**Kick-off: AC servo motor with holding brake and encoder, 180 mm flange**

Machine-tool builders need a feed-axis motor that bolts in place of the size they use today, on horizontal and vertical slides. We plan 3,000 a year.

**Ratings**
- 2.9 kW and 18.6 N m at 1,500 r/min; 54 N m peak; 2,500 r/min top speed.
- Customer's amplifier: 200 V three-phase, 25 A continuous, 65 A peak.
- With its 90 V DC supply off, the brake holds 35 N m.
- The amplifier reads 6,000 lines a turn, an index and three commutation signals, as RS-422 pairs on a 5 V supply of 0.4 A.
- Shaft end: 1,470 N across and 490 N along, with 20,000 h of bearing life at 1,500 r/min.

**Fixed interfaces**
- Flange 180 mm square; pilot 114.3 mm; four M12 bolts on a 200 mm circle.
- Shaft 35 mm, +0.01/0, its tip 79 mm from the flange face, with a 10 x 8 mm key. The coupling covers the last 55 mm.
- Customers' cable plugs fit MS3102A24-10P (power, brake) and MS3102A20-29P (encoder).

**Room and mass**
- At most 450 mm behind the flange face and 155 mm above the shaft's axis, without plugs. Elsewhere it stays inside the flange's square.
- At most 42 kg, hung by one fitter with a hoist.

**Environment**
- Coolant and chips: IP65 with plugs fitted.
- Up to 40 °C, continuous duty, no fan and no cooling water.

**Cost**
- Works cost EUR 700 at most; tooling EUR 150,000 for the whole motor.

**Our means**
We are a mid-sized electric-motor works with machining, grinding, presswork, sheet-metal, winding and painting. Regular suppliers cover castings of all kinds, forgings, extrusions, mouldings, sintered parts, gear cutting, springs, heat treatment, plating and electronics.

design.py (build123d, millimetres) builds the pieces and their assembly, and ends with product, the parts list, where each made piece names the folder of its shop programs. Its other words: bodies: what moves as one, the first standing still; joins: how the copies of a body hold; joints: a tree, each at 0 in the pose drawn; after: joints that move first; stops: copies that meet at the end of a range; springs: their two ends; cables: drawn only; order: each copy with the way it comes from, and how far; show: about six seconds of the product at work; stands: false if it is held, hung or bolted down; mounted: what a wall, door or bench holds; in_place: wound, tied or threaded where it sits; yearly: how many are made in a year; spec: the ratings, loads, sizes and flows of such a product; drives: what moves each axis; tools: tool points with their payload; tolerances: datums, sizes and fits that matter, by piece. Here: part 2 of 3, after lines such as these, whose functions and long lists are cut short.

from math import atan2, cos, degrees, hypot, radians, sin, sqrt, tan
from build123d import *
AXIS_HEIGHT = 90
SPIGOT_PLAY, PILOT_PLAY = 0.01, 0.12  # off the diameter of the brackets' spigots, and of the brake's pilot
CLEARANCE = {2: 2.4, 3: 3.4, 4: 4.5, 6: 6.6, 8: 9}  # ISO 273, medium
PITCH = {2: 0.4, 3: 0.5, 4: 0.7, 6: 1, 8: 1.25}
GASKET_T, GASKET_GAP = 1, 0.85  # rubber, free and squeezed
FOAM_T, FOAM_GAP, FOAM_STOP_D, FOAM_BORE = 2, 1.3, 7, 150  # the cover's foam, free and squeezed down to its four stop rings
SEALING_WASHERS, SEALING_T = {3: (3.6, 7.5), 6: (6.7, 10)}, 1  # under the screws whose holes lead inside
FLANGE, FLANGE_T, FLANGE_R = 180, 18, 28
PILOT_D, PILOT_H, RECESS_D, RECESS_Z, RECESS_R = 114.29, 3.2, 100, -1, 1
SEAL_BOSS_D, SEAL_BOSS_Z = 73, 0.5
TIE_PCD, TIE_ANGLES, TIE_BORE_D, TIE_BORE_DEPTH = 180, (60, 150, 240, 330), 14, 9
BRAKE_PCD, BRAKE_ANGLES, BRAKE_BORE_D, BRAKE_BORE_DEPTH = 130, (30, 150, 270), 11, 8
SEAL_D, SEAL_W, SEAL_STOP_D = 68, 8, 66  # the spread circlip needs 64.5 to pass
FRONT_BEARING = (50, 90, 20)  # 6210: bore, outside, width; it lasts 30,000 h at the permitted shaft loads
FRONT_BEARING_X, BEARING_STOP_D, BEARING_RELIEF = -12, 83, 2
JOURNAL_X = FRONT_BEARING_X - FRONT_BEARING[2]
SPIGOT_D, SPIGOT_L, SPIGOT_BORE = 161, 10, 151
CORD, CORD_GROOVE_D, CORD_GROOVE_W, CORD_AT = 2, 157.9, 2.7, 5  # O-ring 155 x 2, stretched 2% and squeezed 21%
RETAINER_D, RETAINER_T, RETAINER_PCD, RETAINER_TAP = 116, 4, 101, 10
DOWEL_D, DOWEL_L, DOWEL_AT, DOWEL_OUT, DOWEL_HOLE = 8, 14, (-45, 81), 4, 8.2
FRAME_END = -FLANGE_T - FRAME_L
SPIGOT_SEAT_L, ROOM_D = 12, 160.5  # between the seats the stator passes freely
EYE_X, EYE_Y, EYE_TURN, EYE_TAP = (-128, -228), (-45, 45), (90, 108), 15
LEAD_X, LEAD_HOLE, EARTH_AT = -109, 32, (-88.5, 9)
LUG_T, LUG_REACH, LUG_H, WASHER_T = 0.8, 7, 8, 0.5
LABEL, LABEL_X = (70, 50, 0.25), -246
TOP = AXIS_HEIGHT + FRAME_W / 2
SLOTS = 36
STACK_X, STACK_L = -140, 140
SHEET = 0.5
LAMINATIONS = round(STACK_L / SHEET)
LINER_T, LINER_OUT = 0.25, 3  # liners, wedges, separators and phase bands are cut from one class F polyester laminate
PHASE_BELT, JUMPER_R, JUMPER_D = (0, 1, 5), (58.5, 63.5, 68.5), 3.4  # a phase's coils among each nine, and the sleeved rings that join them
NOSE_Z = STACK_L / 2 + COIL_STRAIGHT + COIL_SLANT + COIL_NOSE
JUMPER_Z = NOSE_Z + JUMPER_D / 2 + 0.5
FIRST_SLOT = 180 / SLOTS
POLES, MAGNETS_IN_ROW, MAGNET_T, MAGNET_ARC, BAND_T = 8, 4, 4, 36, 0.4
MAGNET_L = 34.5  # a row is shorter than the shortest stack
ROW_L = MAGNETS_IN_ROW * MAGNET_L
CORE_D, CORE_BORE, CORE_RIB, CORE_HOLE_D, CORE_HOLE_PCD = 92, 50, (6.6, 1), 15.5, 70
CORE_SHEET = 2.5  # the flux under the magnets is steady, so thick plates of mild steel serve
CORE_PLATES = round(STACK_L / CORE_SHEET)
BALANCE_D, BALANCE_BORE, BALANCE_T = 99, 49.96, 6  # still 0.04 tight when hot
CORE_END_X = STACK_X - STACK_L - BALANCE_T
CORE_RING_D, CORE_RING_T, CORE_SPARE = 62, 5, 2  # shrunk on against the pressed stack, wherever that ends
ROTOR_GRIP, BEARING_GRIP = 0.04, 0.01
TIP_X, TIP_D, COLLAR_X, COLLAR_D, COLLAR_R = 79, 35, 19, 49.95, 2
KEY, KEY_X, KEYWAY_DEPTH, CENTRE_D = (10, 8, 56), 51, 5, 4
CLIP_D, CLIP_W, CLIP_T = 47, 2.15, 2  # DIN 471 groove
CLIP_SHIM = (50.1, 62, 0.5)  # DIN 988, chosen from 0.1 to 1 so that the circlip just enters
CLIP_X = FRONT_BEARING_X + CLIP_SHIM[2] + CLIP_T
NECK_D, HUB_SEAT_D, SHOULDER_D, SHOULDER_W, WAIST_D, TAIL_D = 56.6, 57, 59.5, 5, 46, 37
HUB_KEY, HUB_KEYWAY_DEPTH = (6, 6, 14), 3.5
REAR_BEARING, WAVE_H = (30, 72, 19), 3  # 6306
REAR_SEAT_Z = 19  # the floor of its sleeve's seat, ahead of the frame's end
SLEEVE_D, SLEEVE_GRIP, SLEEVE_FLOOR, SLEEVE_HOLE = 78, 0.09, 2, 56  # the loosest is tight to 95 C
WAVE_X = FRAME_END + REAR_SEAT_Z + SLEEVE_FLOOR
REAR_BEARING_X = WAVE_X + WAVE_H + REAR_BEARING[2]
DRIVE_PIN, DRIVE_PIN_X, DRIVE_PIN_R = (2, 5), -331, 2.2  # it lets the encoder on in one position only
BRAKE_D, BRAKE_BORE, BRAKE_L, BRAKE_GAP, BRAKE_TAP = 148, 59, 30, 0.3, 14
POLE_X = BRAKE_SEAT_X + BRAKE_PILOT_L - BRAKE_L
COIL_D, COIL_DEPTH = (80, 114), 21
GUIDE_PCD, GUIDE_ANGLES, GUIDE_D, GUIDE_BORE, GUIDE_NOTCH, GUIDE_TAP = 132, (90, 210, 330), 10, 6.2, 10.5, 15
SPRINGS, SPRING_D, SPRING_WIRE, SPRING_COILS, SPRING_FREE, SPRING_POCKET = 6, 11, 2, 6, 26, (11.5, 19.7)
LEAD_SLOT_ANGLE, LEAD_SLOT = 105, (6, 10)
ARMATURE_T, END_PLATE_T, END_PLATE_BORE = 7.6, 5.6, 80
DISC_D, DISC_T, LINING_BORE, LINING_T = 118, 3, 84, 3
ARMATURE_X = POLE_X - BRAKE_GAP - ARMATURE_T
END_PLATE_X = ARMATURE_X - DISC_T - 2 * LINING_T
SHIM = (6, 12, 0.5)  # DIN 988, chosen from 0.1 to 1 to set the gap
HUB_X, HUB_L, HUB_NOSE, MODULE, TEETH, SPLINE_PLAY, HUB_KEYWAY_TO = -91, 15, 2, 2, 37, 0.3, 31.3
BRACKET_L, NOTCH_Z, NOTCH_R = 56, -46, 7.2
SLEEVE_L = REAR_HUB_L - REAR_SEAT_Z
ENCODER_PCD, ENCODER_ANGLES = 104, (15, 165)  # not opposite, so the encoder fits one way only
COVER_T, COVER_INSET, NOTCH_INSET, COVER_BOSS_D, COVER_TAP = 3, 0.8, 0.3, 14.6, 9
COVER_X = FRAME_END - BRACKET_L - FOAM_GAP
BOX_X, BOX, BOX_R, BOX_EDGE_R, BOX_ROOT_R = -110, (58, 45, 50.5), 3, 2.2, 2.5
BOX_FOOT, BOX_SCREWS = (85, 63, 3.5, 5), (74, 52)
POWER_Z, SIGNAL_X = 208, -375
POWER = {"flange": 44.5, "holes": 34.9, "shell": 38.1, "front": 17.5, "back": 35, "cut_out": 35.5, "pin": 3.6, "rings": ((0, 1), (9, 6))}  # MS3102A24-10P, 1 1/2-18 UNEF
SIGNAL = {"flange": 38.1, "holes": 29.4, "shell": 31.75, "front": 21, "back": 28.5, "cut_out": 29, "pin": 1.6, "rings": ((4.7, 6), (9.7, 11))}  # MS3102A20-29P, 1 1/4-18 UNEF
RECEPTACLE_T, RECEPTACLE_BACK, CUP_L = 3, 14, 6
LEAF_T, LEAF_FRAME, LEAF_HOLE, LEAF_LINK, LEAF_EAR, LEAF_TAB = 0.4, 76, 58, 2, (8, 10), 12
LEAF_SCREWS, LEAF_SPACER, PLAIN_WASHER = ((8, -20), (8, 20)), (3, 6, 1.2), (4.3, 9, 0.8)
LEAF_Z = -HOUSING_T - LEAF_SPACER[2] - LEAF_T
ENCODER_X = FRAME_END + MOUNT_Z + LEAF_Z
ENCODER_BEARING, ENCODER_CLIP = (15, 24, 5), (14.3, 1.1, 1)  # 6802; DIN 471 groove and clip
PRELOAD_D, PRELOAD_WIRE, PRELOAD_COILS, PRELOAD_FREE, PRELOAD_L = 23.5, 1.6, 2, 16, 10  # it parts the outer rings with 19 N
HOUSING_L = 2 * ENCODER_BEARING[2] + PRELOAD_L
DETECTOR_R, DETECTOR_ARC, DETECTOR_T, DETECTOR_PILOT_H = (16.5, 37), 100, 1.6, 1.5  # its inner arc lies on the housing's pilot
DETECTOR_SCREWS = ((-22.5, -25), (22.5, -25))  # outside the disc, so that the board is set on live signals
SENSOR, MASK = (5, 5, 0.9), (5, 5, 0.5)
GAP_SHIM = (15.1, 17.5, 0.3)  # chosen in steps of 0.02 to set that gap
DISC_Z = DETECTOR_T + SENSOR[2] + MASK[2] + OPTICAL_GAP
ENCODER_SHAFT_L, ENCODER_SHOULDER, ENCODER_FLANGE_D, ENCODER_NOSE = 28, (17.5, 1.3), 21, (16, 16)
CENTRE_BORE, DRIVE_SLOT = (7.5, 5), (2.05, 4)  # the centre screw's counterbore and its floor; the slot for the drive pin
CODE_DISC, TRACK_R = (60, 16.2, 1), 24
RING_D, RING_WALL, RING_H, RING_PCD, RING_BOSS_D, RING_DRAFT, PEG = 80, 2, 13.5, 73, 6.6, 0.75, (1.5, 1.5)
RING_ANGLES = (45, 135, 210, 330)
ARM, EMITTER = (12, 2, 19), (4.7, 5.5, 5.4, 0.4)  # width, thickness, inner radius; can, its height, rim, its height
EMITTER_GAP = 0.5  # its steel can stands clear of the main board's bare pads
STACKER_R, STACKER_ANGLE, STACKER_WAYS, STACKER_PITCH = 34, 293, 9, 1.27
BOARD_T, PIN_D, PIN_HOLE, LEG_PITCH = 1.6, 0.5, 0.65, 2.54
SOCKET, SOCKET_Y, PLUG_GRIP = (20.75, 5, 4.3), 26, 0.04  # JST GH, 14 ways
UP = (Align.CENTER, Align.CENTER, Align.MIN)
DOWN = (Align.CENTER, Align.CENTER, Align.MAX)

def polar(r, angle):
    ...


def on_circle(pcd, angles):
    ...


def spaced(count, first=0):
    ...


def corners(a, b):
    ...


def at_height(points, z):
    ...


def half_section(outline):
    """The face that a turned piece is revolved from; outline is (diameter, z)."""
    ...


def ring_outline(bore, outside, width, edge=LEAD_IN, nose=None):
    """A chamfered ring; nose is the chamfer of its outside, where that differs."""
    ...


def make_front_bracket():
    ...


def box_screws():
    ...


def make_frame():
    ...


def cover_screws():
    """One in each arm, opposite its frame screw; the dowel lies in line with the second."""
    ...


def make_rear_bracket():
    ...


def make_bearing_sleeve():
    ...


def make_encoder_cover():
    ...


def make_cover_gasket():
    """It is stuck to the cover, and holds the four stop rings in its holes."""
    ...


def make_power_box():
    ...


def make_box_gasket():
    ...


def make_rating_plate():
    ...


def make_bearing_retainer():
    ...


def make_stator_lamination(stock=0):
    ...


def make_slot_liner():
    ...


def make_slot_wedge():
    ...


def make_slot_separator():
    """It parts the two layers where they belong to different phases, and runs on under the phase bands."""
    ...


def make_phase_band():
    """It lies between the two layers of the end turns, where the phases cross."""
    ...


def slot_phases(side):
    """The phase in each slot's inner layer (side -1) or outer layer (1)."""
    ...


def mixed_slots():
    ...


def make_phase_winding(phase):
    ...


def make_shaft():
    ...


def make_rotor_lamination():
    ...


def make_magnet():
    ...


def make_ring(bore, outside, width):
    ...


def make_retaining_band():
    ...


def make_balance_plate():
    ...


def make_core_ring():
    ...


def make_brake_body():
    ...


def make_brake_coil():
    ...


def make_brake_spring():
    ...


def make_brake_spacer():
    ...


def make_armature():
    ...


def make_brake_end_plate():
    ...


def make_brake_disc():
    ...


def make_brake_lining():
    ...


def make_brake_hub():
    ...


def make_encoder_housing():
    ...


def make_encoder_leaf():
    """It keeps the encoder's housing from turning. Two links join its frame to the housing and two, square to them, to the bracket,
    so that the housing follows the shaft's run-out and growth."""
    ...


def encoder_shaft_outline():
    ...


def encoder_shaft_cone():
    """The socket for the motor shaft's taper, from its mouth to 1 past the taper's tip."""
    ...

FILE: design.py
def make_encoder_shaft():
    mouth, floor = encoder_shaft_cone()
    with BuildPart() as shaft:
        revolve(half_section([*encoder_shaft_outline(), (CENTRE_BORE[0], ENCODER_NOSE[1]), CENTRE_BORE, (CLEARANCE[4], CENTRE_BORE[1]),
                              (CLEARANCE[4], floor[1]), floor, mouth]), Axis.Z)
        with BuildSketch(Plane.XZ):
            with Locations((0, -ENCODER_SHAFT_L)):
                SlotOverall(2 * DRIVE_SLOT[1], DRIVE_SLOT[0], rotation=90)
        extrude(amount=-ENCODER_BEARING[0], mode=Mode.SUBTRACT)
    return shaft.part


def make_preload_spring():
    return make_ring(PRELOAD_D - 2 * PRELOAD_WIRE, PRELOAD_D, PRELOAD_L)


def make_emitter_ring():
    lean = RING_H * tan(radians(RING_DRAFT))
    can, can_h, rim, rim_h = EMITTER
    with BuildPart() as ring:
        revolve(half_section([(RING_D, RING_H), (RING_D - 2 * lean, 0), (RING_D - 2 * RING_WALL, 0), (RING_D - 2 * RING_WALL - 2 * lean, RING_H)]), Axis.Z)
        with Locations(*on_circle(RING_PCD, RING_ANGLES)):
            Cone(RING_BOSS_D / 2 - lean, RING_BOSS_D / 2, RING_H, align=UP)
            Cone(CLEARANCE[3] / 2 + lean, CLEARANCE[3] / 2, RING_H, align=UP, mode=Mode.SUBTRACT)
        with BuildSketch(Plane.XY.offset(RING_H)):
            with Locations((0, -ARM[2])):
                Rectangle(ARM[0], RING_D / 2 - ARM[2] - RING_WALL * 0.75, align=(Align.CENTER, Align.MAX))
        extrude(amount=-ARM[1], taper=RING_DRAFT)
        with Locations((0, -TRACK_R, RING_H)):
            Cone(can / 2 + 1.4, can / 2 + 1.6, can_h, align=DOWN)
            Cone(can / 2 + 0.03, can / 2 + 0.1, can_h, align=DOWN, mode=Mode.SUBTRACT)
            Cylinder(rim / 2 + 0.1, EMITTER_GAP + rim_h, align=DOWN, mode=Mode.SUBTRACT)
        with Locations(*on_circle(RING_D - RING_WALL, spaced(2))):
            Cylinder(PEG[0] / 2, PEG[1], align=DOWN)
    return ring.part


def stacker_pins():
    x, y = polar(STACKER_R, STACKER_ANGLE)
    dx, dy = polar(STACKER_PITCH, STACKER_ANGLE + 90)
    return [(x + dx * (k - (STACKER_WAYS - 1) / 2), y + dy * (k - (STACKER_WAYS - 1) / 2)) for k in range(STACKER_WAYS)]


def emitter_legs():
    return [(side * LEG_PITCH / 2, -TRACK_R) for side in (-1, 1)]


def make_detector_board():
    with BuildPart() as board:
        with BuildSketch() as outline:
            Circle(DETECTOR_R[1])
            Circle(DETECTOR_R[0], mode=Mode.SUBTRACT)
            Polygon((0, 0), polar(RING_D, 270 - DETECTOR_ARC / 2), polar(RING_D, 270 + DETECTOR_ARC / 2), align=None, mode=Mode.INTERSECT)
            fillet(outline.vertices(), 1)
            with Locations(*DETECTOR_SCREWS):
                Circle(2.2 / 2, mode=Mode.SUBTRACT)
        extrude(amount=DETECTOR_T)
    return board.part


def make_main_board():
    with BuildPart() as board:
        with BuildSketch():
            Circle(RING_D / 2 + 0.5)
            Circle(ENCODER_NOSE[0] / 2 + 0.75, mode=Mode.SUBTRACT)
            with Locations(*on_circle(RING_PCD, RING_ANGLES)):
                Circle(3.2 / 2, mode=Mode.SUBTRACT)
            with Locations(*stacker_pins(), *emitter_legs()):
                Circle(PIN_HOLE / 2, mode=Mode.SUBTRACT)
        extrude(amount=BOARD_T)
    return board.part


# ---------------------------------------------------------------- bought parts

def make_block(length, width, height):
    with BuildPart() as block:
        Box(length, width, height, align=UP)
    return block.part


def make_code_disc():
    return make_ring(CODE_DISC[1], CODE_DISC[0], CODE_DISC[2])


def make_emitter():
    can, can_h, rim, rim_h = EMITTER
    with BuildPart() as emitter:
        Cylinder(can / 2, can_h + 1, align=DOWN)
        fillet(emitter.edges().sort_by(Axis.Z)[0], 1.5)
        Cylinder(rim / 2, rim_h, align=DOWN)
        with GridLocations(LEG_PITCH, 0, 2, 1):
            Cylinder(PIN_D / 2, EMITTER_GAP + BOARD_T + 1, align=UP)
    return emitter.part


def make_stacker():
    with BuildPart() as stacker:
        with BuildSketch(Plane.XY.offset(PIN_D)):
            Rectangle(2.2, STACKER_WAYS * STACKER_PITCH + 0.4)
            with GridLocations(0, STACKER_PITCH, 1, STACKER_WAYS):
                Circle(PIN_D / 2, mode=Mode.SUBTRACT)
        extrude(amount=RING_H - DETECTOR_T - 2)
    return stacker.part


def make_stacker_pin():
    """Its foot is soldered to the detector board, and its tip passes through the main board."""
    with BuildPart() as pin:
        Box(2, 0.6, PIN_D, align=UP)
        Cylinder(PIN_D / 2, RING_H - DETECTOR_T + BOARD_T + 1, align=UP)
    return pin.part


def make_socket():
    with BuildPart() as socket:
        Box(*SOCKET, align=UP)
        with Locations((0, 1, 0.7)):
            Box(SOCKET[0] - 2, SOCKET[1], SOCKET[2] - 1.4, align=UP, mode=Mode.SUBTRACT)
        with Locations((SOCKET[0] / 4, 0, 0)):
            Box(0.8, SOCKET[1], 1.2, align=UP)  # polarising rib
    return socket.part


def make_plug():
    with BuildPart() as plug:
        with Locations((0, 2, 0.7 - PLUG_GRIP / 2)):
            Box(SOCKET[0] - 2 + PLUG_GRIP, SOCKET[1] + 2, SOCKET[2] - 1.4 + PLUG_GRIP, align=UP)
        with Locations((SOCKET[0] / 4, 0, 0)):
            Box(0.9, SOCKET[1] + 0.2, 1.3, align=UP, mode=Mode.SUBTRACT)
    return plug.part


def contacts(kind):
    return [point for radius, count in kind["rings"] for point in on_circle(2 * radius, spaced(count))]


def receptacle_flange(kind):
    with BuildSketch() as flange:
        RectangleRounded(kind["flange"], kind["flange"], 4)
        with GridLocations(kind["holes"], kind["holes"], 2, 2):
            Circle(CLEARANCE[3] / 2, mode=Mode.SUBTRACT)
    return flange.sketch


def make_receptacle(kind):
    shell, top, face = kind["shell"], RECEPTACLE_T + kind["front"], RECEPTACLE_T + 2
    with BuildPart() as receptacle:
        extrude(receptacle_flange(kind), RECEPTACLE_T)
        revolve(half_section([(0, -RECEPTACLE_BACK), (kind["back"], -RECEPTACLE_BACK), (kind["back"], 0), (shell - 2, 0), (shell - 2, face), (shell, face + 1),
                              (shell, top - 1), (shell - 2, top), (shell - 5, top), (shell - 5, face), (0, face)]), Axis.Z)
        with Locations((0, shell / 2 - 2.5, face)):
            Box(2.4, 2.4, kind["front"] - 4, align=UP)  # polarising key
        with at_height(contacts(kind), -RECEPTACLE_BACK - CUP_L):
            Cylinder(kind["pin"] / 2, CUP_L + RECEPTACLE_BACK + top - 4, align=UP)
    return receptacle.part


def make_receptacle_gasket(kind):
    with BuildPart() as gasket:
        extrude(receptacle_flange(kind), GASKET_T)
        Hole(kind["cut_out"] / 2)
    return gasket.part


def make_eyebolt():
    """The eye of JIS B 1168, M8, on a shank of 13."""
    with BuildPart() as eyebolt:
        with Locations(Location((0, 0, 18), (90, 0, 0))):
            Torus(13.15, 3.15)
        revolve(half_section([(0, -13), (7, -13), (8, -12.5), (8, 0), (16, 0), (16, 3), (11, 6.5), (0, 6.5)]), Axis.Z)
    return eyebolt.part


def make_lead_bush():
    with BuildPart() as bush:
        revolve(half_section([(LEAD_HOLE - 4, 0.5), (LEAD_HOLE - 3, 1.5), (LEAD_HOLE + 3, 1.5), (LEAD_HOLE + 3, 0), (LEAD_HOLE + 0.3, 0),
                              (LEAD_HOLE + 0.3, -9), (LEAD_HOLE - 1, -10), (LEAD_HOLE - 4, -10)]), Axis.Z)
    return bush.part


def make_earth_lug():
    with BuildPart() as lug:
        with BuildSketch():
            with Locations((0, LUG_REACH / 2)):
                SlotCenterToCenter(LUG_REACH, 7, rotation=90)
            Circle(4.3 / 2, mode=Mode.SUBTRACT)
        extrude(amount=LUG_T)
        with Locations((0, LUG_REACH, 0)):
            Cylinder(2.4, LUG_H, align=UP)
    return lug.part


def make_toothed_washer():
    """DIN 6797 A, M4."""
    with BuildPart() as washer:
        with BuildSketch():
            Circle(8 / 2)
            Circle(4.3 / 2, mode=Mode.SUBTRACT)
            with PolarLocations(8 / 2, 8):
                Rectangle(2, 1.2, mode=Mode.SUBTRACT)
        extrude(amount=WASHER_T)
    return washer.part


def make_sealing_washer(size):
    return make_ring(*SEALING_WASHERS[size], SEALING_T)


def make_key(width, height, length, square_end=False):
    with BuildPart() as key:
        with BuildSketch():
            SlotOverall(length, width)
            if square_end:
                Rectangle(length / 2, width, align=(Align.MIN, Align.CENTER))
        extrude(amount=height)
        chamfer(key.edges().group_by(Axis.Z)[-1], 0.4)
    return key.part


def make_bearing_rings(bore, outside, width):
    """A sealed deep-groove bearing. The outer ring is drawn with the row of balls, which runs in the inner ring's raceway."""
    split, pitch_r, ball_r = bore + 0.32 * (outside - bore), (bore + outside) / 4, 0.15 * (outside - bore)
    with BuildPart() as inner:
        revolve(half_section(ring_outline(bore, split, width, 0.3)), Axis.Z)
        with Locations((0, 0, width / 2)):
            Torus(pitch_r, ball_r + 0.05, mode=Mode.SUBTRACT)
    with BuildPart() as outer:
        revolve(half_section(ring_outline(split + 0.4, outside, width, 0.3)), Axis.Z)
        with Locations((0, 0, width / 2)):
            Torus(pitch_r, ball_r)
    return inner.part, outer.part


def make_small_bearing_rings():
    bore, outside, width = ENCODER_BEARING
    return make_ring(bore, bore + 2.9, width), make_ring(bore + 3.3, outside, width)


def make_circlip(groove, thickness, band, lug):
    """DIN 471."""
    with BuildPart() as clip:
        with BuildSketch():
            with Locations((0, -band / 4)):
                Circle(groove / 2 + band * 0.75)
            with Locations((0, groove / 2 + lug / 2 - 0.5)):
                RectangleRounded(2.2 * lug, lug, lug / 3)
            Circle(groove / 2, mode=Mode.SUBTRACT)
            Rectangle(lug / 4, groove, align=(Align.CENTER, Align.MIN), mode=Mode.SUBTRACT)
            with Locations(*[(side * lug * 0.6, groove / 2 + lug * 0.4) for side in (-1, 1)]):
                Circle(lug / 6, mode=Mode.SUBTRACT)
        extrude(amount=thickness)
    return clip.part


def make_lip_seal():
    lip, outside = COLLAR_D - 0.4, SEAL_D + 0.2
    with BuildPart() as seal:
        revolve(half_section([(outside - 1, 0), (outside, 0.8), (outside, SEAL_W - 0.5), (outside - 1, SEAL_W), (lip + 10, SEAL_W), (lip + 9, SEAL_W - 1),
                              (lip + 5, SEAL_W - 1), (lip + 3, SEAL_W), (lip + 0.6, SEAL_W), (lip + 2, SEAL_W - 2.5), (lip, 2.5), (lip + 1.5, 1), (lip + 5, 1),
                              (lip + 5, SEAL_W - 3), (outside - 4, SEAL_W - 3), (outside - 4, 0)]), Axis.Z)
    return seal.part


def make_o_ring():
    """As stretched into its groove."""
    with BuildPart() as ring:
        Torus((CORD_GROOVE_D + CORD) / 2, CORD / 2)
    return ring.part


def make_wave_spring():
    """Four waves, with a gap."""
    strip, width, sections = 0.76, 6.4, 32
    rise = WAVE_H + 0.2 - strip
    with BuildPart() as spring:
        for k in range(sections + 1):
            angle = 3 + 354 * k / sections
            with BuildSketch(Plane.XZ.rotated((0, 0, angle))):
                with Locations((REAR_BEARING[1] / 2 - 0.4 - width / 2, strip / 2 + rise * (1 - cos(radians(4 * angle + 90))) / 2)):
                    Rectangle(width, strip)
        loft()
    return spring.part


def make_dowel(d, length):
    with BuildPart() as dowel:
        Cylinder(d / 2, length, align=UP)
        chamfer(dowel.edges().filter_by(GeomType.CIRCLE), d / 10)
    return dowel.part


def make_cap_screw(size, length):
    head, key = {4: (7, 3), 6: (10, 5), 8: (13, 6)}[size]
    with BuildPart() as screw:
        revolve(half_section([(0, -length), (size - 1, -length), (size, 0.5 - length), (size, 0), (head, 0), (head, 0.9 * size), (head - 0.2 * size, size), (0, size)]), Axis.Z)
        with BuildSketch(Plane.XY.offset(size)):
            RegularPolygon(key / 2, 6, major_radius=False)
        extrude(amount=-0.55 * size, mode=Mode.SUBTRACT)
    return screw.part


def make_pan_screw(size, length):
    head, height = {2: (4, 1.6), 3: (5.6, 2.4), 4: (8, 3.1)}[size]
    with BuildPart() as screw:
        Cylinder(head / 2, height, align=UP)
        fillet(screw.edges().sort_by(Axis.Z)[-1], 0.55 * height)
        Cylinder(size / 2, length, align=DOWN)
        with BuildSketch(Plane.XY.offset(height)):
            Rectangle(size, size / 4)
            Rectangle(size / 4, size)
        extrude(amount=-0.55 * height, mode=Mode.SUBTRACT)
    return screw.part


def make_countersunk_screw(size, length):
    with BuildPart() as screw:
        revolve(half_section([(0, -length), (size, -length), (size, -0.62 * size), (2.24 * size, 0), (0, 0)]), Axis.Z)
        with BuildSketch():
            RegularPolygon(0.625 * size / 2, 6, major_radius=False)
        extrude(amount=-0.45 * size, mode=Mode.SUBTRACT)
    return screw.part


# ---------------------------------------------------------------- places

def forward(x, angle=0, radius=0):
    """On the shaft's axis at x, or radius off it, with z toward the tip."""
    return Pos(x, 0, AXIS_HEIGHT) * Location(Plane.YZ) * Rot(0, 0, angle) * Pos(radius, 0, 0)


def rearward(x, angle=0, radius=0):
    return forward(x, angle, radius) * Rot(0, 180, 0)


def in_encoder(height, point=(0, 0)):
    return rearward(ENCODER_X - height) * Pos(*point)


def in_motor(x, angle, radius):
    y, z = polar(radius, angle)
    return [x, y, AXIS_HEIGHT + z]


POWER_FACE = Location((BOX_X - BOX[0] / 2, 0, POWER_Z)) * Location(Plane.YZ) * Rot(0, 180, 0)
SIGNAL_FACE = Location((SIGNAL_X, 0, TOP), (0, 0, 90))
STACK_MIDDLE = STACK_X - STACK_L / 2

if __name__ == "__main__":
    stator_lamination, rotor_lamination = make_stator_lamination(), make_rotor_lamination()
    liner, wedge, separator, phase_band, magnet = make_slot_liner(), make_slot_wedge(), make_slot_separator(), make_phase_band(), make_magnet()
    balance_plate, lining, spring, spacer = make_balance_plate(), make_brake_lining(), make_brake_spring(), make_brake_spacer()
    front_inner, front_outer = make_bearing_rings(*FRONT_BEARING)
    rear_inner, rear_outer = make_bearing_rings(*REAR_BEARING)
    encoder_inner, encoder_outer = make_small_bearing_rings()
    o_ring, dowel, eyebolt, stacker_pin = make_o_ring(), make_dowel(DOWEL_D, DOWEL_L), make_eyebolt(), make_stacker_pin()
    m8x25, m8x60, m6x45, m6x35, m4x8 = (make_cap_screw(*size) for size in ((8, 25), (8, 60), (6, 45), (6, 35), (4, 8)))
    m4x12, m4x10, m3x10, m3x20, m3x6, m2x6 = (make_pan_screw(*size) for size in ((4, 12), (4, 10), (3, 10), (3, 20), (3, 6), (2, 6)))
    sunk_m4x12, plain_washer, leaf_spacer = make_countersunk_screw(4, 12), make_ring(*PLAIN_WASHER), make_ring(*LEAF_SPACER)
    toothed_washer, seal_m3, seal_m6 = make_toothed_washer(), make_sealing_washer(3), make_sealing_washer(6)
    shim, foam_stop = make_ring(*SHIM), make_ring(4, FOAM_STOP_D, FOAM_GAP)
    receptacle_holes = [face * Pos(*point, GASKET_GAP + RECEPTACLE_T) for face, kind in ((POWER_FACE, POWER), (SIGNAL_FACE, SIGNAL)) for point in corners(kind["holes"], kind["holes"])]
    squeeze = (GASKET_GAP - GASKET_T) / 2

    assembly = Compound(children=[
        forward(-FLANGE_T) * make_frame(),  # Frame-1
        forward(0) * make_front_bracket(),  # Front bracket-1
        forward(FRAME_END) * make_rear_bracket(),  # Rear bracket-1
        forward(COVER_X - COVER_T) * make_encoder_cover(),  # Encoder cover-1
        forward(COVER_X) * make_cover_gasket(),  # Cover gasket-1
        *[forward(COVER_X) * Pos(*point) * foam_stop for point in cover_screws()],  # Cover stop ring
        *[forward(COVER_X - COVER_T) * Pos(*point) * Rot(0, 180, 0) * m4x12 for point in cover_screws()],  # Cover screw
        *[forward(-TIE_BORE_DEPTH, angle, TIE_PCD / 2) * m8x25 for angle in TIE_ANGLES],  # Front screw
        *[rearward(FRAME_END + NOTCH_Z, angle, TIE_PCD / 2) * m8x60 for angle in TIE_ANGLES],  # Rear screw
        *[forward(x) * Pos(*DOWEL_AT) * dowel for x in (-FLANGE_T + DOWEL_OUT - DOWEL_L, FRAME_END - DOWEL_OUT)],  # Dowel
        *[forward(x) * o_ring for x in (-FLANGE_T - CORD_AT, FRAME_END + CORD_AT)],  # O-ring
        *[Location((x, y, TOP), (0, 0, turn)) * eyebolt for x, y, turn in zip(EYE_X, EYE_Y, EYE_TURN)],  # Eyebolt
        Location((LABEL_X, 0, TOP)) * make_rating_plate(),  # Rating plate-1

        Location((BOX_X, 0, TOP + GASKET_GAP)) * make_power_box(),  # Power box-1
        Location((BOX_X, 0, TOP + squeeze)) * make_box_gasket(),  # Box gasket-1
        *[Location((x, y, TOP + GASKET_GAP + BOX_FOOT[2] + WASHER_T)) * m4x10 for x, y in box_screws()],  # Box screw
        Location((LEAD_X, 0, TOP)) * make_lead_bush(),  # Lead bush-1
        Location((*EARTH_AT, TOP)) * make_earth_lug(),  # Earth lug-1
        *[Location(at) * toothed_washer for at in ((*EARTH_AT, TOP + LUG_T), *((x, y, TOP + GASKET_GAP + BOX_FOOT[2]) for x, y in box_screws()))],  # Toothed washer
        Location((*EARTH_AT, TOP + LUG_T + WASHER_T)) * make_pan_screw(4, 8),  # Earth screw-1
        POWER_FACE * Pos(0, 0, GASKET_GAP) * make_receptacle(POWER),  # Power receptacle-1
        POWER_FACE * Pos(0, 0, squeeze) * make_receptacle_gasket(POWER),  # Power gasket-1
        SIGNAL_FACE * Pos(0, 0, GASKET_GAP) * make_receptacle(SIGNAL),  # Encoder receptacle-1
        SIGNAL_FACE * Pos(0, 0, squeeze) * make_receptacle_gasket(SIGNAL),  # Encoder gasket-1
        *[hole * seal_m3 for hole in receptacle_holes],  # Receptacle screw seal
        *[hole * Pos(0, 0, SEALING_T) * m3x10 for hole in receptacle_holes],  # Receptacle screw

        *[forward(STACK_X - (k + 1) * SHEET) * stator_lamination for k in range(LAMINATIONS)],  # Stator lamination
        *[forward(STACK_MIDDLE, angle) * liner for angle in spaced(SLOTS, FIRST_SLOT)],  # Slot liner
        *[forward(STACK_MIDDLE, angle) * wedge for angle in spaced(SLOTS, FIRST_SLOT)],  # Slot wedge
        *[forward(STACK_MIDDLE, spaced(SLOTS, FIRST_SLOT)[slot]) * separator for slot in mixed_slots()],  # Slot separator
        *[end(STACK_MIDDLE) * Pos(0, 0, STACK_L / 2 + LINER_OUT + 0.2) * phase_band for end in (forward, rearward)],  # Phase band
        forward(STACK_MIDDLE) * make_phase_winding(0),  # Winding U-1
        forward(STACK_MIDDLE) * make_phase_winding(1),  # Winding V-1
        forward(STACK_MIDDLE) * make_phase_winding(2),  # Winding W-1

        forward(0) * make_shaft(),  # Shaft-1
        Location((KEY_X, 0, AXIS_HEIGHT + TIP_D / 2 - KEYWAY_DEPTH)) * make_key(*KEY, square_end=True),  # Output key-1
        *[forward(STACK_X - (k + 1) * CORE_SHEET) * rotor_lamination for k in range(CORE_PLATES)],  # Rotor lamination
        *[forward(x) * balance_plate for x in (STACK_X, CORE_END_X)],  # Balance plate
        forward(CORE_END_X - CORE_RING_T) * make_core_ring(),  # Core ring-1
        *[forward(STACK_MIDDLE + ROW_L / 2 - (k + 1) * MAGNET_L, angle) * magnet for k in range(MAGNETS_IN_ROW) for angle in spaced(POLES, (360 / POLES - MAGNET_ARC) / 2)],  # Magnet
        forward(STACK_MIDDLE - ROW_L / 2) * make_retaining_band(),  # Retaining band-1
        forward(JOURNAL_X) * front_inner,  # Front bearing inner-1
        forward(JOURNAL_X) * front_outer,  # Front bearing outer-1
        rearward(JOURNAL_X) * make_bearing_retainer(),  # Bearing retainer-1
        *[rearward(JOURNAL_X - RETAINER_T, angle, RETAINER_PCD / 2) * sunk_m4x12 for angle in spaced(4, 45)],  # Retainer screw
        forward(FRONT_BEARING_X) * make_ring(*CLIP_SHIM),  # Bearing shim-1
        forward(CLIP_X - CLIP_T, 180) * make_circlip(CLIP_D, CLIP_T, 5.1, 6.9),  # Shaft circlip-1
        forward(SEAL_BOSS_Z - SEAL_W) * make_lip_seal(),  # Lip seal-1
        rearward(REAR_BEARING_X) * rear_inner,  # Rear bearing inner-1
        rearward(REAR_BEARING_X) * rear_outer,  # Rear bearing outer-1
        forward(FRAME_END + REAR_SEAT_Z) * make_bearing_sleeve(),  # Bearing sleeve-1
        forward(WAVE_X) * make_wave_spring(),  # Wave spring-1

        forward(POLE_X) * make_brake_body(),  # Brake body-1
        forward(POLE_X + 1) * make_brake_coil(),  # Brake coil-1
        *[forward(-BRAKE_BORE_DEPTH, angle, BRAKE_PCD / 2) * seal_m6 for angle in BRAKE_ANGLES],  # Brake screw seal
        *[forward(SEALING_T - BRAKE_BORE_DEPTH, angle, BRAKE_PCD / 2) * m6x45 for angle in BRAKE_ANGLES],  # Brake screw
        *[forward(POLE_X - BRAKE_GAP, angle, GUIDE_PCD / 2) * spring for angle in spaced(SPRINGS)],  # Brake spring
        *[forward(END_PLATE_X + SHIM[2], angle, GUIDE_PCD / 2) * spacer for angle in GUIDE_ANGLES],  # Brake spacer
        *[forward(END_PLATE_X, angle, GUIDE_PCD / 2) * shim for angle in GUIDE_ANGLES],  # Brake shim
        forward(ARMATURE_X) * make_armature(),  # Armature-1
        forward(END_PLATE_X + LINING_T, 90) * make_brake_disc(),  # Brake disc-1
        *[forward(x) * lining for x in (ARMATURE_X - LINING_T, END_PLATE_X)],  # Brake lining
        forward(END_PLATE_X - END_PLATE_T) * make_brake_end_plate(),  # Brake end plate-1
        *[rearward(END_PLATE_X - END_PLATE_T, angle, GUIDE_PCD / 2) * m6x35 for angle in GUIDE_ANGLES],  # End plate screw
        forward(HUB_X, 90) * make_brake_hub(),  # Brake hub-1
        Location((HUB_X + HUB_L / 2, 0, AXIS_HEIGHT + HUB_SEAT_D / 2 - HUB_KEYWAY_DEPTH)) * make_key(*HUB_KEY),  # Hub key-1

        Location((DRIVE_PIN_X, 0, AXIS_HEIGHT + DRIVE_PIN_R)) * make_dowel(*DRIVE_PIN),  # Drive pin-1
        in_encoder(0) * make_encoder_housing(),  # Encoder housing-1
        in_encoder(LEAF_Z) * make_encoder_leaf(),  # Encoder leaf-1
        *[in_encoder(LEAF_Z + LEAF_T, point) * leaf_spacer for point in LEAF_SCREWS],  # Leaf spacer
        *[in_encoder(LEAF_Z, point) * Rot(0, 180, 0) * m3x6 for point in LEAF_SCREWS],  # Leaf screw
        *[in_encoder(LEAF_Z + LEAF_T, point) * plain_washer for point in on_circle(ENCODER_PCD, ENCODER_ANGLES)],  # Encoder washer
        *[in_encoder(LEAF_Z + LEAF_T + PLAIN_WASHER[2], point) * m4x8 for point in on_circle(ENCODER_PCD, ENCODER_ANGLES)],  # Encoder screw
        *[in_encoder(z) * encoder_inner for z in (-ENCODER_BEARING[2], -HOUSING_L)],  # Encoder bearing inner
        *[in_encoder(z) * encoder_outer for z in (-ENCODER_BEARING[2], -HOUSING_L)],  # Encoder bearing outer
        in_encoder(ENCODER_BEARING[2] - HOUSING_L) * make_preload_spring(),  # Preload spring-1
        in_encoder(0) * make_encoder_shaft(),  # Encoder shaft-1
        in_encoder(0) * make_ring(*GAP_SHIM),  # Gap shim-1
        in_encoder(-HOUSING_L - ENCODER_CLIP[2]) * make_circlip(ENCODER_CLIP[0], ENCODER_CLIP[2], 2.2, 3.6),  # Encoder circlip-1
        in_encoder(CENTRE_BORE[1]) * make_cap_screw(4, 25),  # Centre screw-1
        in_encoder(DISC_Z) * make_code_disc(),  # Code disc-1
        in_encoder(0) * make_detector_board(),  # Detector board-1
        *[in_encoder(DETECTOR_T, point) * m2x6 for point in DETECTOR_SCREWS],  # Detector screw
        in_encoder(DETECTOR_T, (0, -TRACK_R)) * make_block(*SENSOR),  # Photo array-1
        in_encoder(DETECTOR_T + SENSOR[2], (0, -TRACK_R)) * make_block(*MASK),  # Slit mask-1
        in_encoder(DETECTOR_T, polar(STACKER_R, STACKER_ANGLE)) * Rot(0, 0, STACKER_ANGLE) * make_stacker(),  # Board stacker-1
        *[in_encoder(DETECTOR_T, point) * Rot(0, 0, STACKER_ANGLE) * stacker_pin for point in stacker_pins()],  # Stacker pin
        in_encoder(0) * make_emitter_ring(),  # Emitter ring-1
        in_encoder(RING_H - EMITTER_GAP, (0, -TRACK_R)) * make_emitter(),  # Emitter-1
        in_encoder(RING_H) * make_main_board(),  # Main board-1
        *[in_encoder(RING_H + BOARD_T, point) * m3x20 for point in on_circle(RING_PCD, RING_ANGLES)],  # Board screw
        in_encoder(RING_H + BOARD_T, (0, SOCKET_Y)) * make_socket(),  # Encoder socket-1
        in_encoder(RING_H + BOARD_T, (0, SOCKET_Y)) * make_plug(),  # Encoder plug-1
    ])


def copies(name, count):
    return [f"{name}-{k}" for k in range(1, count + 1)]


def made(name, material, finish, **more):
    return {name: {"folder": name.lower().replace(" ", "_"), "material": material, "finish": finish, **more}}


def bought(name, what, finish, material=None, **more):
    return {name: {"bought": what, "finish": finish, **({"material": material} if material else {}), **more}}


def put(names, way, travel):
    return {"put": [names] if isinstance(names, str) else names, "from": way, "travel": travel}


def skin(d, z):
    return [d / 2, 0, z]


def limits(at, under, over):
    """A round seat, and how far its diameter may lie under and over the drawn one."""
    return {"at": at, "size": [under, over]}


def spigot_limits(z):
    """A spigot is 161 +0/-0.03 on both sides of its O-ring, which lies at z."""
    return [limits(skin(SPIGOT_D - SPIGOT_PLAY, z + side * CORD_GROOVE_W), -0.02, SPIGOT_PLAY) for side in (-1, 1)]


def lead(d, colour, *points):
    return {"d": d, "finish": f"{colour} plastic", "through": [["frame", list(point), list(way)] for point, way in points]}


BLACK, OLIVE, FILM = "#1b1b1d paint", "#6e7355 paint", "#efe6c8 plastic"
WINDING = "enamelled copper winding wire, class F: 12 coils of 12 turns of 2 x 1.0 mm, 200 V 19 A, with glass tape and sleeving"
AHEAD, BEHIND, ABOVE, BELOW = [1, 0, 0], [-1, 0, 0], [0, 0, 1], [0, 0, -1]
STATOR, CORE = copies("Stator lamination", LAMINATIONS), copies("Rotor lamination", CORE_PLATES)
LINERS, WEDGES, PHASES = copies("Slot liner", SLOTS), copies("Slot wedge", SLOTS), [f"Winding {phase}-1" for phase in "UVW"]
SEPARATORS, BANDS = copies("Slot separator", len(mixed_slots())), copies("Phase band", 2)
MAGNETS, PINS = copies("Magnet", POLES * MAGNETS_IN_ROW), copies("Stacker pin", STACKER_WAYS)
CUP_X = BOX_X - BOX[0] / 2 - GASKET_GAP + RECEPTACLE_BACK + CUP_L
CUP_R = POWER["rings"][1][0]

PLUG_X, PLUG_TOP = ENCODER_X - RING_H - BOARD_T - SOCKET[2] / 2, AXIS_HEIGHT + SOCKET_Y + SOCKET[1] / 2 + 3
SIGNAL_CUPS = TOP + GASKET_GAP - RECEPTACLE_BACK - CUP_L
ON_BALANCE_BORE = skin(BALANCE_BORE, BALANCE_T / 2)
ON_FRONT_JOURNAL = skin(FRONT_BEARING[0] + BEARING_GRIP, JOURNAL_X + FRONT_BEARING[2] / 2)
ON_REAR_JOURNAL = skin(REAR_BEARING[0] + BEARING_GRIP, REAR_BEARING_X - REAR_BEARING[2] / 2)
ON_ENCODER_JOURNAL = skin(ENCODER_BEARING[0] + BEARING_GRIP / 2, -HOUSING_L / 2)


def slack_loop(x, radius, y, pitch, cup):
    """A turn and a quarter in the box, about x, that ends at y and runs to a solder cup. Drawn out, it brings the receptacle 60 mm and more clear of the box."""
    top = POWER_Z + cup[1]
    turn = [((x + dx, y + pitch * (k - 5) / 4, top - radius + dz), (-dz / radius, 0, dx / radius)) for k in range(6) for dx, dz in [polar(radius, 90 * k)]]
    return *turn, ((CUP_X, cup[0], top), BEHIND)


def phase_lead(phase, colour):
    x, y, cup = STACK_MIDDLE + JUMPER_Z + JUMPER_D, 6.5 * phase - 8.3, (phase - 1) * CUP_R
    return lead(JUMPER_D, colour, ((x - 0.4, y, AXIS_HEIGHT + sqrt(JUMPER_R[phase] ** 2 - y ** 2)), ABOVE), ((x, y, TOP - 3), ABOVE), *slack_loop(-99, 11, cup, 3.6, (cup, 0)))


def earth_lead():
    """It is longer than the phase leads, and goes taut after them."""
    x, y = EARTH_AT
    return lead(JUMPER_D, "green", ((x, y + LUG_REACH, TOP + LUG_H), ABOVE), *slack_loop(x - 14, 14, 12.8, -3.6, polar(CUP_R, 60)))


def star_lead():
    """It runs round the rear end turns, and joins the twelve paths' ends."""
    x = STACK_MIDDLE - NOSE_Z - JUMPER_D / 2
    return lead(JUMPER_D, "brown", *((in_motor(x, angle, JUMPER_R[1]), (0, *polar(1, angle + 90))) for angle in spaced(12, FIRST_SLOT)))


def brake_lead(side, colour, angle, loop_r):
    turn, x, r = LEAD_SLOT_ANGLE + side, POLE_X + 7, (BRAKE_D + ROOM_D) / 4
    out, rise = [0, *polar(1, LEAD_SLOT_ANGLE)], LEAD_X + 2 + side
    return lead(1.6, colour, (in_motor(x, turn, COIL_D[1] / 2), out), (in_motor(x, turn, r - 6), out), (in_motor(x - 6, turn, r), BEHIND),
                (in_motor(rise + 8, turn - 6, r), BEHIND), ((rise, -11.5, TOP - 6), ABOVE), ((rise, -11.5, TOP + 1), ABOVE), *slack_loop(-100, loop_r, -16.5, 1.7, polar(CUP_R, angle)))


product = {
    "name": "AC servo motor, 180 mm flange, 2.9 kW, with brake and encoder",
    "yearly": 3000,
    "pieces": {
        **made("Frame", "aluminium 6063-T6", BLACK),
        **made("Front bracket", "cast iron", "#8f918a paint", inside="#2c2c30 paint"),  # its face is bare iron, its edges and recess are black
        **made("Rear bracket", "aluminium A380", BLACK),
        **made("Encoder cover", "aluminium 5052-H32", BLACK),
        **made("Cover gasket", "foam", "black rubber"),
        **made("Power box", "aluminium A380", BLACK),
        **made("Box gasket", "rubber NBR", "black rubber"),
        **made("Rating plate", "PET", "#e2f1f5 plastic"),
        **made("Bearing retainer", "mild steel S235", "zinc steel"),
        **made("Stator lamination", "electrical steel M400-50A", "steel"),
        **made("Slot liner", "PET", FILM),
        **made("Slot wedge", "PET", FILM),
        **made("Slot separator", "PET", FILM),
        **made("Phase band", "PET", FILM),  # its ends overlap
        **made("Shaft", "steel C45", "steel"),
        **made("Rotor lamination", "steel DC01", "steel"),
        **made("Balance plate", "aluminium 6061-T6", "aluminium"),
        **made("Core ring", "steel C45", "steel"),
        **made("Bearing sleeve", "steel C45", "steel"),
        **made("Brake body", "mild steel S235", "zinc steel"),
        **made("Brake spring", "spring steel", "steel"),
        **made("Brake spacer", "free-cutting steel 11SMnPb30", "steel"),
        **made("Armature", "mild steel S235", "steel"),
        **made("Brake disc", "steel C45", "steel"),
        **made("Brake end plate", "mild steel S235", "steel"),
        **made("Brake hub", "steel C45", "steel"),
        **made("Encoder leaf", "stainless spring steel 301", "stainless steel"),
        **made("Preload spring", "spring steel", "steel"),
        **made("Encoder housing", "aluminium 6061-T6", "aluminium"),
        **made("Encoder shaft", "stainless steel 303", "stainless steel"),
        **made("Emitter ring", "PBT-GF30", "black plastic"),
        **made("Detector board", "FR4", "green plastic"),
        **made("Main board", "FR4", "green plastic"),
        # For the windings, the brake's coil and the band, only wire and tape are bought: the maker winds them
        # Each coil group's end turns are taped and the whole is laced; tape and sleeves lie within the coils' outline
        **bought("Winding U", WINDING, "copper", "copper", grams=960),
        **bought("Winding V", WINDING, "copper", "copper", grams=960),
        **bought("Winding W", WINDING, "copper", "copper", grams=960),
        **bought("Magnet", "sintered NdFeB arc magnet N35SH, R46 x 4 x 34.5, 36 degrees", "nickel", "NdFeB", grams=31.1),
        **bought("Retaining band", "epoxy glass banding tape, 0.4 mm wound", "#cfc68f plastic", "glass tape", grams=32),
        **bought("Brake coil", "enamelled copper winding wire on a bobbin: brake coil 90 V DC 25 W", "copper", "copper", grams=480),
        **bought("Brake lining", "moulded friction lining 118 x 84 x 3, friction 0.35 or more on steel", "#4a3c30 plastic", "friction composite", grams=31),
        **bought("Front bearing inner", "ball bearing 6210-2RS, 50 x 90 x 20", "steel", "bearing steel 100Cr6", grams=140),
        **bought("Front bearing outer", "ball bearing 6210-2RS, 50 x 90 x 20", "steel", "bearing steel 100Cr6", grams=320),
        **bought("Rear bearing inner", "ball bearing 6306-2RS, 30 x 72 x 19", "steel", "bearing steel 100Cr6", grams=95),
        **bought("Rear bearing outer", "ball bearing 6306-2RS, 30 x 72 x 19", "steel", "bearing steel 100Cr6", grams=255),
        **bought("Encoder bearing inner", "BEARING 6802", "steel"),
        **bought("Encoder bearing outer", "BEARING 6802", "steel"),
        **bought("Wave spring", "wave spring for a 72 mm bearing, 200 N at 3 mm", "blackened steel", "spring steel", grams=8, flexible=True),
        **bought("Shaft circlip", "circlip DIN 471 50 x 2", "blackened steel", "spring steel", grams=10, flexible=True),
        **bought("Encoder circlip", "circlip DIN 471 15 x 1", "blackened steel", "spring steel", grams=0.7, flexible=True),
        **bought("Lip seal", "radial shaft seal 50 x 68 x 8", "black rubber", "rubber NBR", grams=21),
        **bought("O-ring", "O-ring ISO 3601, 155 x 2", "black rubber", "rubber NBR", grams=2),
        **bought("Output key", "parallel key JIS B 1301 10 x 8 x 56, one end round", "steel", "steel C45", grams=34),
        **bought("Hub key", "parallel key JIS B 1301 6 x 6 x 14", "steel", "steel C45", grams=3.6),
        **bought("Eyebolt", "eyebolt M8 x 13, with the eye of JIS B 1168", "blackened steel", "steel", grams=30, threads=[{"male": True, "d": 8, "pitch": PITCH[8], "from": [0, 0, 0], "to": [0, 0, -13]}]),
        **bought("Power receptacle", "box receptacle MS3102A24-10P, 7 pins, 500 V 46 A", OLIVE, "aluminium", grams=75),
        **bought("Encoder receptacle", "box receptacle MS3102A20-29P, 17 pins, 500 V 13 A", OLIVE, "aluminium", grams=42),
        **bought("Power gasket", "receptacle flange gasket MS52000, shell 24", "black rubber", "rubber CR", grams=1),
        **bought("Encoder gasket", "receptacle flange gasket MS52000, shell 20", "black rubber", "rubber CR", grams=1),
        **bought("Lead bush", "open rubber grommet for a 32 mm hole", "black rubber", "rubber CR", grams=3),
        **bought("Earth lug", "ring terminal M4, 90 degrees, 3.5 mm2", "tin", "copper", grams=1.5),
        **bought("Toothed washer", "toothed lock washer DIN 6797 A 4.3", "blackened steel", "spring steel", grams=0.12),  # they earth the frame and the box
        **bought("Receptacle screw seal", "bonded sealing washer 3.6 x 7.5 x 1", "blackened steel", "steel", grams=0.2),
        **bought("Brake screw seal", "bonded sealing washer 6.7 x 10 x 1", "zinc steel", "steel", grams=0.3),
        **bought("Cover stop ring", "spacer ring 4 x 7 x 1.3", "blackened steel", "steel", grams=0.3),
        **bought("Brake shim", "shim ring DIN 988 6 x 12 x 0.5", "steel", "steel", grams=0.3),
        **bought("Bearing shim", "shim ring DIN 988 50 x 62 x 0.5", "steel", "steel", grams=4),
        **bought("Gap shim", "inner ring shim 15 x 17.5 x 0.3", "stainless steel", "stainless steel 304", grams=0.15),
        **bought("Leaf spacer", "shim ring DIN 988 3 x 6 x 1.2", "steel", "steel", grams=0.2),
        **bought("Encoder washer", "ISO7089 M4", "zinc steel"),
        **bought("Code disc", "glass code disc 60 x 16.2 x 1, 6000 lines with index and 8-pole tracks", "clear", "glass", grams=7),
        **bought("Slit mask", "glass slit mask 5 x 5 x 0.5, with interlaced windows for A, B and their complements", "clear", "glass", grams=0.03),
        **bought("Photo array", "six-channel differential photo IC of the iC-PT kind, with amplifiers, comparators and LED control, optoQFN32, 5 V, 500 kHz", "clear", "epoxy", grams=0.1),
        **bought("Emitter", "point-source infrared LED with collimating lens, +-2 degrees, TO-46, 850 nm 50 mA", "nickel", "steel", grams=0.4),
        **bought("Board stacker", "board stacker pin header, 9 ways, 1.27 mm, 1 A", "black plastic", "PA6", grams=0.3),
        **bought("Stacker pin", "board stacker pin header, 9 ways, 1.27 mm, 1 A", "brass", "brass", grams=0.03),
        **bought("Encoder socket", "JST GH socket SM14B-GHS-TB, 14 ways, 1 A", "white plastic", "PA6", grams=0.5),
        **bought("Encoder plug", "JST GH plug GHR-14V-S, 14 ways, 1 A", "white plastic", "PA6", grams=0.4),
        **bought("Dowel", "ISO2338 8x14", "steel"),
        **bought("Drive pin", "ISO2338 2x5", "steel"),
        # The screws below are set with medium thread lock, but for those on toothed washers.
        **bought("Front screw", "ISO4762 M8x25", "zinc steel"),
        **bought("Rear screw", "ISO4762 M8x60", "blackened steel"),
        **bought("Brake screw", "ISO4762 M6x45", "zinc steel"),
        **bought("End plate screw", "ISO4762 M6x35", "blackened steel"),
        **bought("Encoder screw", "ISO4762 M4x8", "blackened steel"),
        **bought("Centre screw", "ISO4762 M4x25", "blackened steel"),
        **bought("Leaf screw", "ISO7045 M3x6", "zinc steel"),
        **bought("Retainer screw", "ISO10642 M4x12", "blackened steel"),
        **bought("Cover screw", "ISO7045 M4x12", "blackened steel"),
        **bought("Box screw", "ISO7045 M4x10", "blackened steel"),
        **bought("Earth screw", "ISO7045 M4x8", "zinc steel"),
        **bought("Receptacle screw", "ISO7045 M3x10", "blackened steel"),
        **bought("Board screw", "ISO7045 M3x20", "zinc steel"),
        **bought("Detector screw", "ISO7045 M2x6", "zinc steel"),
    },
    "bodies": {
        # The brake's disc turns with the rotor, but floats 0.15 along its spline when released
        "frame": ["Frame-1"],
        "rotor": ["Shaft-1", "Output key-1", *CORE, *copies("Balance plate", 2), *MAGNETS, "Retaining band-1", "Front bearing inner-1", "Rear bearing inner-1",
                  "Core ring-1", "Bearing shim-1", "Shaft circlip-1", "Hub key-1", "Brake hub-1", "Brake disc-1", *copies("Brake lining", 2),
                  "Drive pin-1", "Encoder shaft-1", "Centre screw-1", *copies("Encoder bearing inner", 2), "Gap shim-1", "Encoder circlip-1", "Code disc-1"],
        "armature": ["Armature-1"],
    },
    "joins": [
        *[[name, "Frame-1", "press"] for name in STATOR],  # shrunk in, against the frame's stop
        # Baked varnish bonds all sheets, insulation and windings to one another
        *[[name, STATOR[0], "glue"] for name in LINERS],
        *[[wedge, liner, "glue"] for wedge, liner in zip(WEDGES, LINERS)],
        *[[name, LINERS[slot], "glue"] for name, slot in zip(SEPARATORS, mixed_slots())],
        *[[name, PHASES[0], "glue"] for name in BANDS],
        *[[PHASES[phase], LINERS[slot], "glue"] for slot, phase in slot_phases(1).items()],
        *[[name, "Shaft-1", "press"] for name in (*CORE, *copies("Balance plate", 2), "Core ring-1")],
        *[[name, CORE[(2 * (k // POLES) + 1) * CORE_PLATES // MAGNETS_IN_ROW // 2], "glue"] for k, name in enumerate(MAGNETS)],
        *[[name, "Retaining band-1", "glue"] for name in MAGNETS],
        *[[name, "Shaft-1", "press"] for name in ("Output key-1", "Hub key-1", "Brake hub-1", "Front bearing inner-1", "Rear bearing inner-1", "Drive pin-1")],
        ["Bearing sleeve-1", "Rear bracket-1", "press"],
        ["Cover gasket-1", "Encoder cover-1", "glue"],  # self-adhesive EPDM
        *[[name, "Brake disc-1", "glue"] for name in copies("Brake lining", 2)],
        ["Brake coil-1", "Brake body-1", "glue"],
        ["Lip seal-1", "Front bracket-1", "press"],
        *[[name, "Frame-1", "press"] for name in (*copies("Dowel", 2), "Lead bush-1")],
        ["Rating plate-1", "Frame-1", "glue"],
        *[[name, "Encoder housing-1", "glue"] for name in copies("Encoder bearing outer", 2)],
        *[[name, "Encoder shaft-1", "press"] for name in copies("Encoder bearing inner", 2)],
        ["Code disc-1", "Encoder shaft-1", "glue"],
        ["Slit mask-1", "Photo array-1", "glue"],
        *[[name, "Detector board-1", "solder"] for name in ("Photo array-1", *PINS)],
        *[[name, "Main board-1", "solder"] for name in ("Emitter-1", "Encoder socket-1", *PINS)],
        ["Encoder plug-1", "Encoder socket-1", "press"],  # it also latches
    ],
    "tolerances": {
        "Front bracket": {"features": [limits(skin(PILOT_D, PILOT_H / 2), -0.015, 0.01), *spigot_limits(-FLANGE_T - CORD_AT)]},  # the pilot is 114.3 +0/-0.025
        "Rear bracket": {"features": spigot_limits(CORD_AT)},
        "Shaft": {"features": [limits(skin(TIP_D, KEY_X), 0, 0.01),
                               limits(ON_FRONT_JOURNAL, -0.008, 0.003), limits(ON_REAR_JOURNAL, -0.008, 0.001),  # 50 k5 and 30 k5
                               limits([DRIVE_PIN[0] / 2, DRIVE_PIN_R + DRIVE_PIN[1] / 2, DRIVE_PIN_X], -0.03, 0)]},
        "Rotor lamination": {"features": [limits(skin(CORE_BORE, CORE_SHEET / 2), -0.06, 0.02)]},
        "Balance plate": {"datums": [skin(CORE_D, 0), ON_BALANCE_BORE], "features": [limits(ON_BALANCE_BORE, -0.02, 0.005)]},
        "Bearing sleeve": {"features": [limits(skin(SLEEVE_D + SLEEVE_GRIP, SLEEVE_L / 2), 0, 0.025)]},
        "Encoder shaft": {"datums": [ON_ENCODER_JOURNAL, skin(GAP_SHIM[1] - 1, GAP_SHIM[2])], "features": [limits(ON_ENCODER_JOURNAL, -0.012, 0)]},
    },
    "joints": [
        {"name": "shaft", "type": "hinge", "on": "frame", "moves": "rotor", "at": [0, 0, AXIS_HEIGHT], "axis": AHEAD, "after": {"brake release": BRAKE_GAP}},
        # The coil pulls the armature with about 2,000 N against the springs' 1,340. Without current the brake holds 48 N m, and its rated 35 down to a friction of 0.26.
        {"name": "brake release", "type": "slide", "on": "frame", "moves": "armature", "at": [ARMATURE_X, 0, AXIS_HEIGHT], "axis": AHEAD, "range": [0, BRAKE_GAP]},
    ],
    "stops": [{"joint": "brake release", "at": BRAKE_GAP, "between": ["Armature-1", "Brake body-1"]},
              {"joint": "brake release", "at": 0, "between": ["Armature-1", "Brake lining-1"]}],
    "springs": [{"copy": name, "from": ["frame", in_motor(POLE_X + SPRING_POCKET[1], angle, GUIDE_PCD / 2)], "to": ["armature", in_motor(POLE_X - BRAKE_GAP, angle, GUIDE_PCD / 2)]}
                for name, angle in zip(copies("Brake spring", SPRINGS), spaced(SPRINGS))],
    "drives": [{"joint": "shaft", "by": [PHASES[0], MAGNETS[0]], "rated": 18.6, "peak": 54, "speed": 2500 * 6, "brake": True}],
    "tools": [{"on": "Shaft-1", "at": [TIP_X, 0, AXIS_HEIGHT], "payload_kg": 150}],
    # The amplifier, its breaker, overload trip and stop circuit, and the brake's fuse are in the machine's cabinet; the leads end at the two receptacles.
    # Motor rail: amplifier, three phases, 200 V, 19 A rated and 56 A peak. Winding: red, white and black 3.5 mm2 leads to the power receptacle, and a brown star lead.
    # Brake rail: rectifier behind the amplifier's brake relay, 90 V DC, 0.28 A. Brake coil: yellow and blue 0.5 mm2 leads to the power receptacle.
    # Earth: green 3.5 mm2 lead from the power receptacle to a screw of its own, on a bare spot of the frame; the brackets' joint faces are bare too.
    # Encoder rail: amplifier, 5 V, 0.25 A at most. Main board: A, B, Z, U, V and W from its line drivers, in the grey shielded lead to the encoder receptacle;
    # Stop: the cabinet's stop button drops the motor's contactor and the brake relay, and the springs close the brake.
    "cables": [
        phase_lead(0, "red"), phase_lead(1, "white"), phase_lead(2, "black"), star_lead(),
        brake_lead(1, "yellow", 120, 14), brake_lead(-1, "blue", 240, 7), earth_lead(),
        lead(4, "grey", ((PLUG_X, 0, PLUG_TOP), ABOVE), ((PLUG_X - 4, 6, (PLUG_TOP + SIGNAL_CUPS) / 2), ABOVE), ((SIGNAL_X, SIGNAL["rings"][0][0], SIGNAL_CUPS), ABOVE)),
    ],
    "order": [
        {"group": "stator", "steps": [
            {"put": STATOR[:1]}, *[put(name, BEHIND, 2) for name in STATOR[1:]],
            # The coils are wound on a former and drawn into the slots; separators and bands go in between the layers, and the wedges follow
            put(LINERS, BEHIND, 150), put(WEDGES, BEHIND, 150), put(SEPARATORS, BEHIND, 155), put(BANDS[0], AHEAD, 10), put(BANDS[1], BEHIND, 10),
            *[{"put": [name], "in_place": "wound"} for name in PHASES]]},
        {"group": "rotor", "steps": [
            {"put": ["Shaft-1"]}, put("Balance plate-1", BEHIND, 215), *[put(name, BEHIND, 210) for name in CORE],
            *[put(MAGNETS[k:k + POLES], BEHIND, 210) for k in range(0, len(MAGNETS), POLES)], put("Balance plate-2", BEHIND, 70), put("Core ring-1", BEHIND, 65),
            {"put": ["Retaining band-1"], "in_place": "wound"}, put("Hub key-1", ABOVE, 30), put("Brake hub-1", AHEAD, 175),
            put(["Rear bearing inner-1", "Rear bearing outer-1"], BEHIND, 55), put("Drive pin-1", ABOVE, 35)]},
        {"group": "disc", "steps": [{"put": ["Brake disc-1"]}, put("Brake lining-1", AHEAD, 10), put("Brake lining-2", BEHIND, 10)]},
        # The brake is closed over a spare hub, so that its springs clamp the disc in the middle.
        {"group": "brake", "steps": [
            {"put": ["Brake body-1"]}, put("Brake coil-1", BEHIND, 25), put(copies("Brake spring", SPRINGS), BEHIND, 25), put(copies("Brake spacer", 3), BEHIND, 10),
            put("Armature-1", BEHIND, 20), put("@disc", BEHIND, 15), put(copies("Brake shim", 3), BEHIND, 10),
            put("Brake end plate-1", BEHIND, 10), put(copies("End plate screw", 3), BEHIND, 40)]},
        {"group": "front", "steps": [
            {"put": ["Front bracket-1"]}, put(["Front bearing inner-1", "Front bearing outer-1"], BEHIND, 30), put("Bearing retainer-1", BEHIND, 15),
            put(copies("Retainer screw", 4), BEHIND, 20), put("O-ring-1", BEHIND, 20)]},
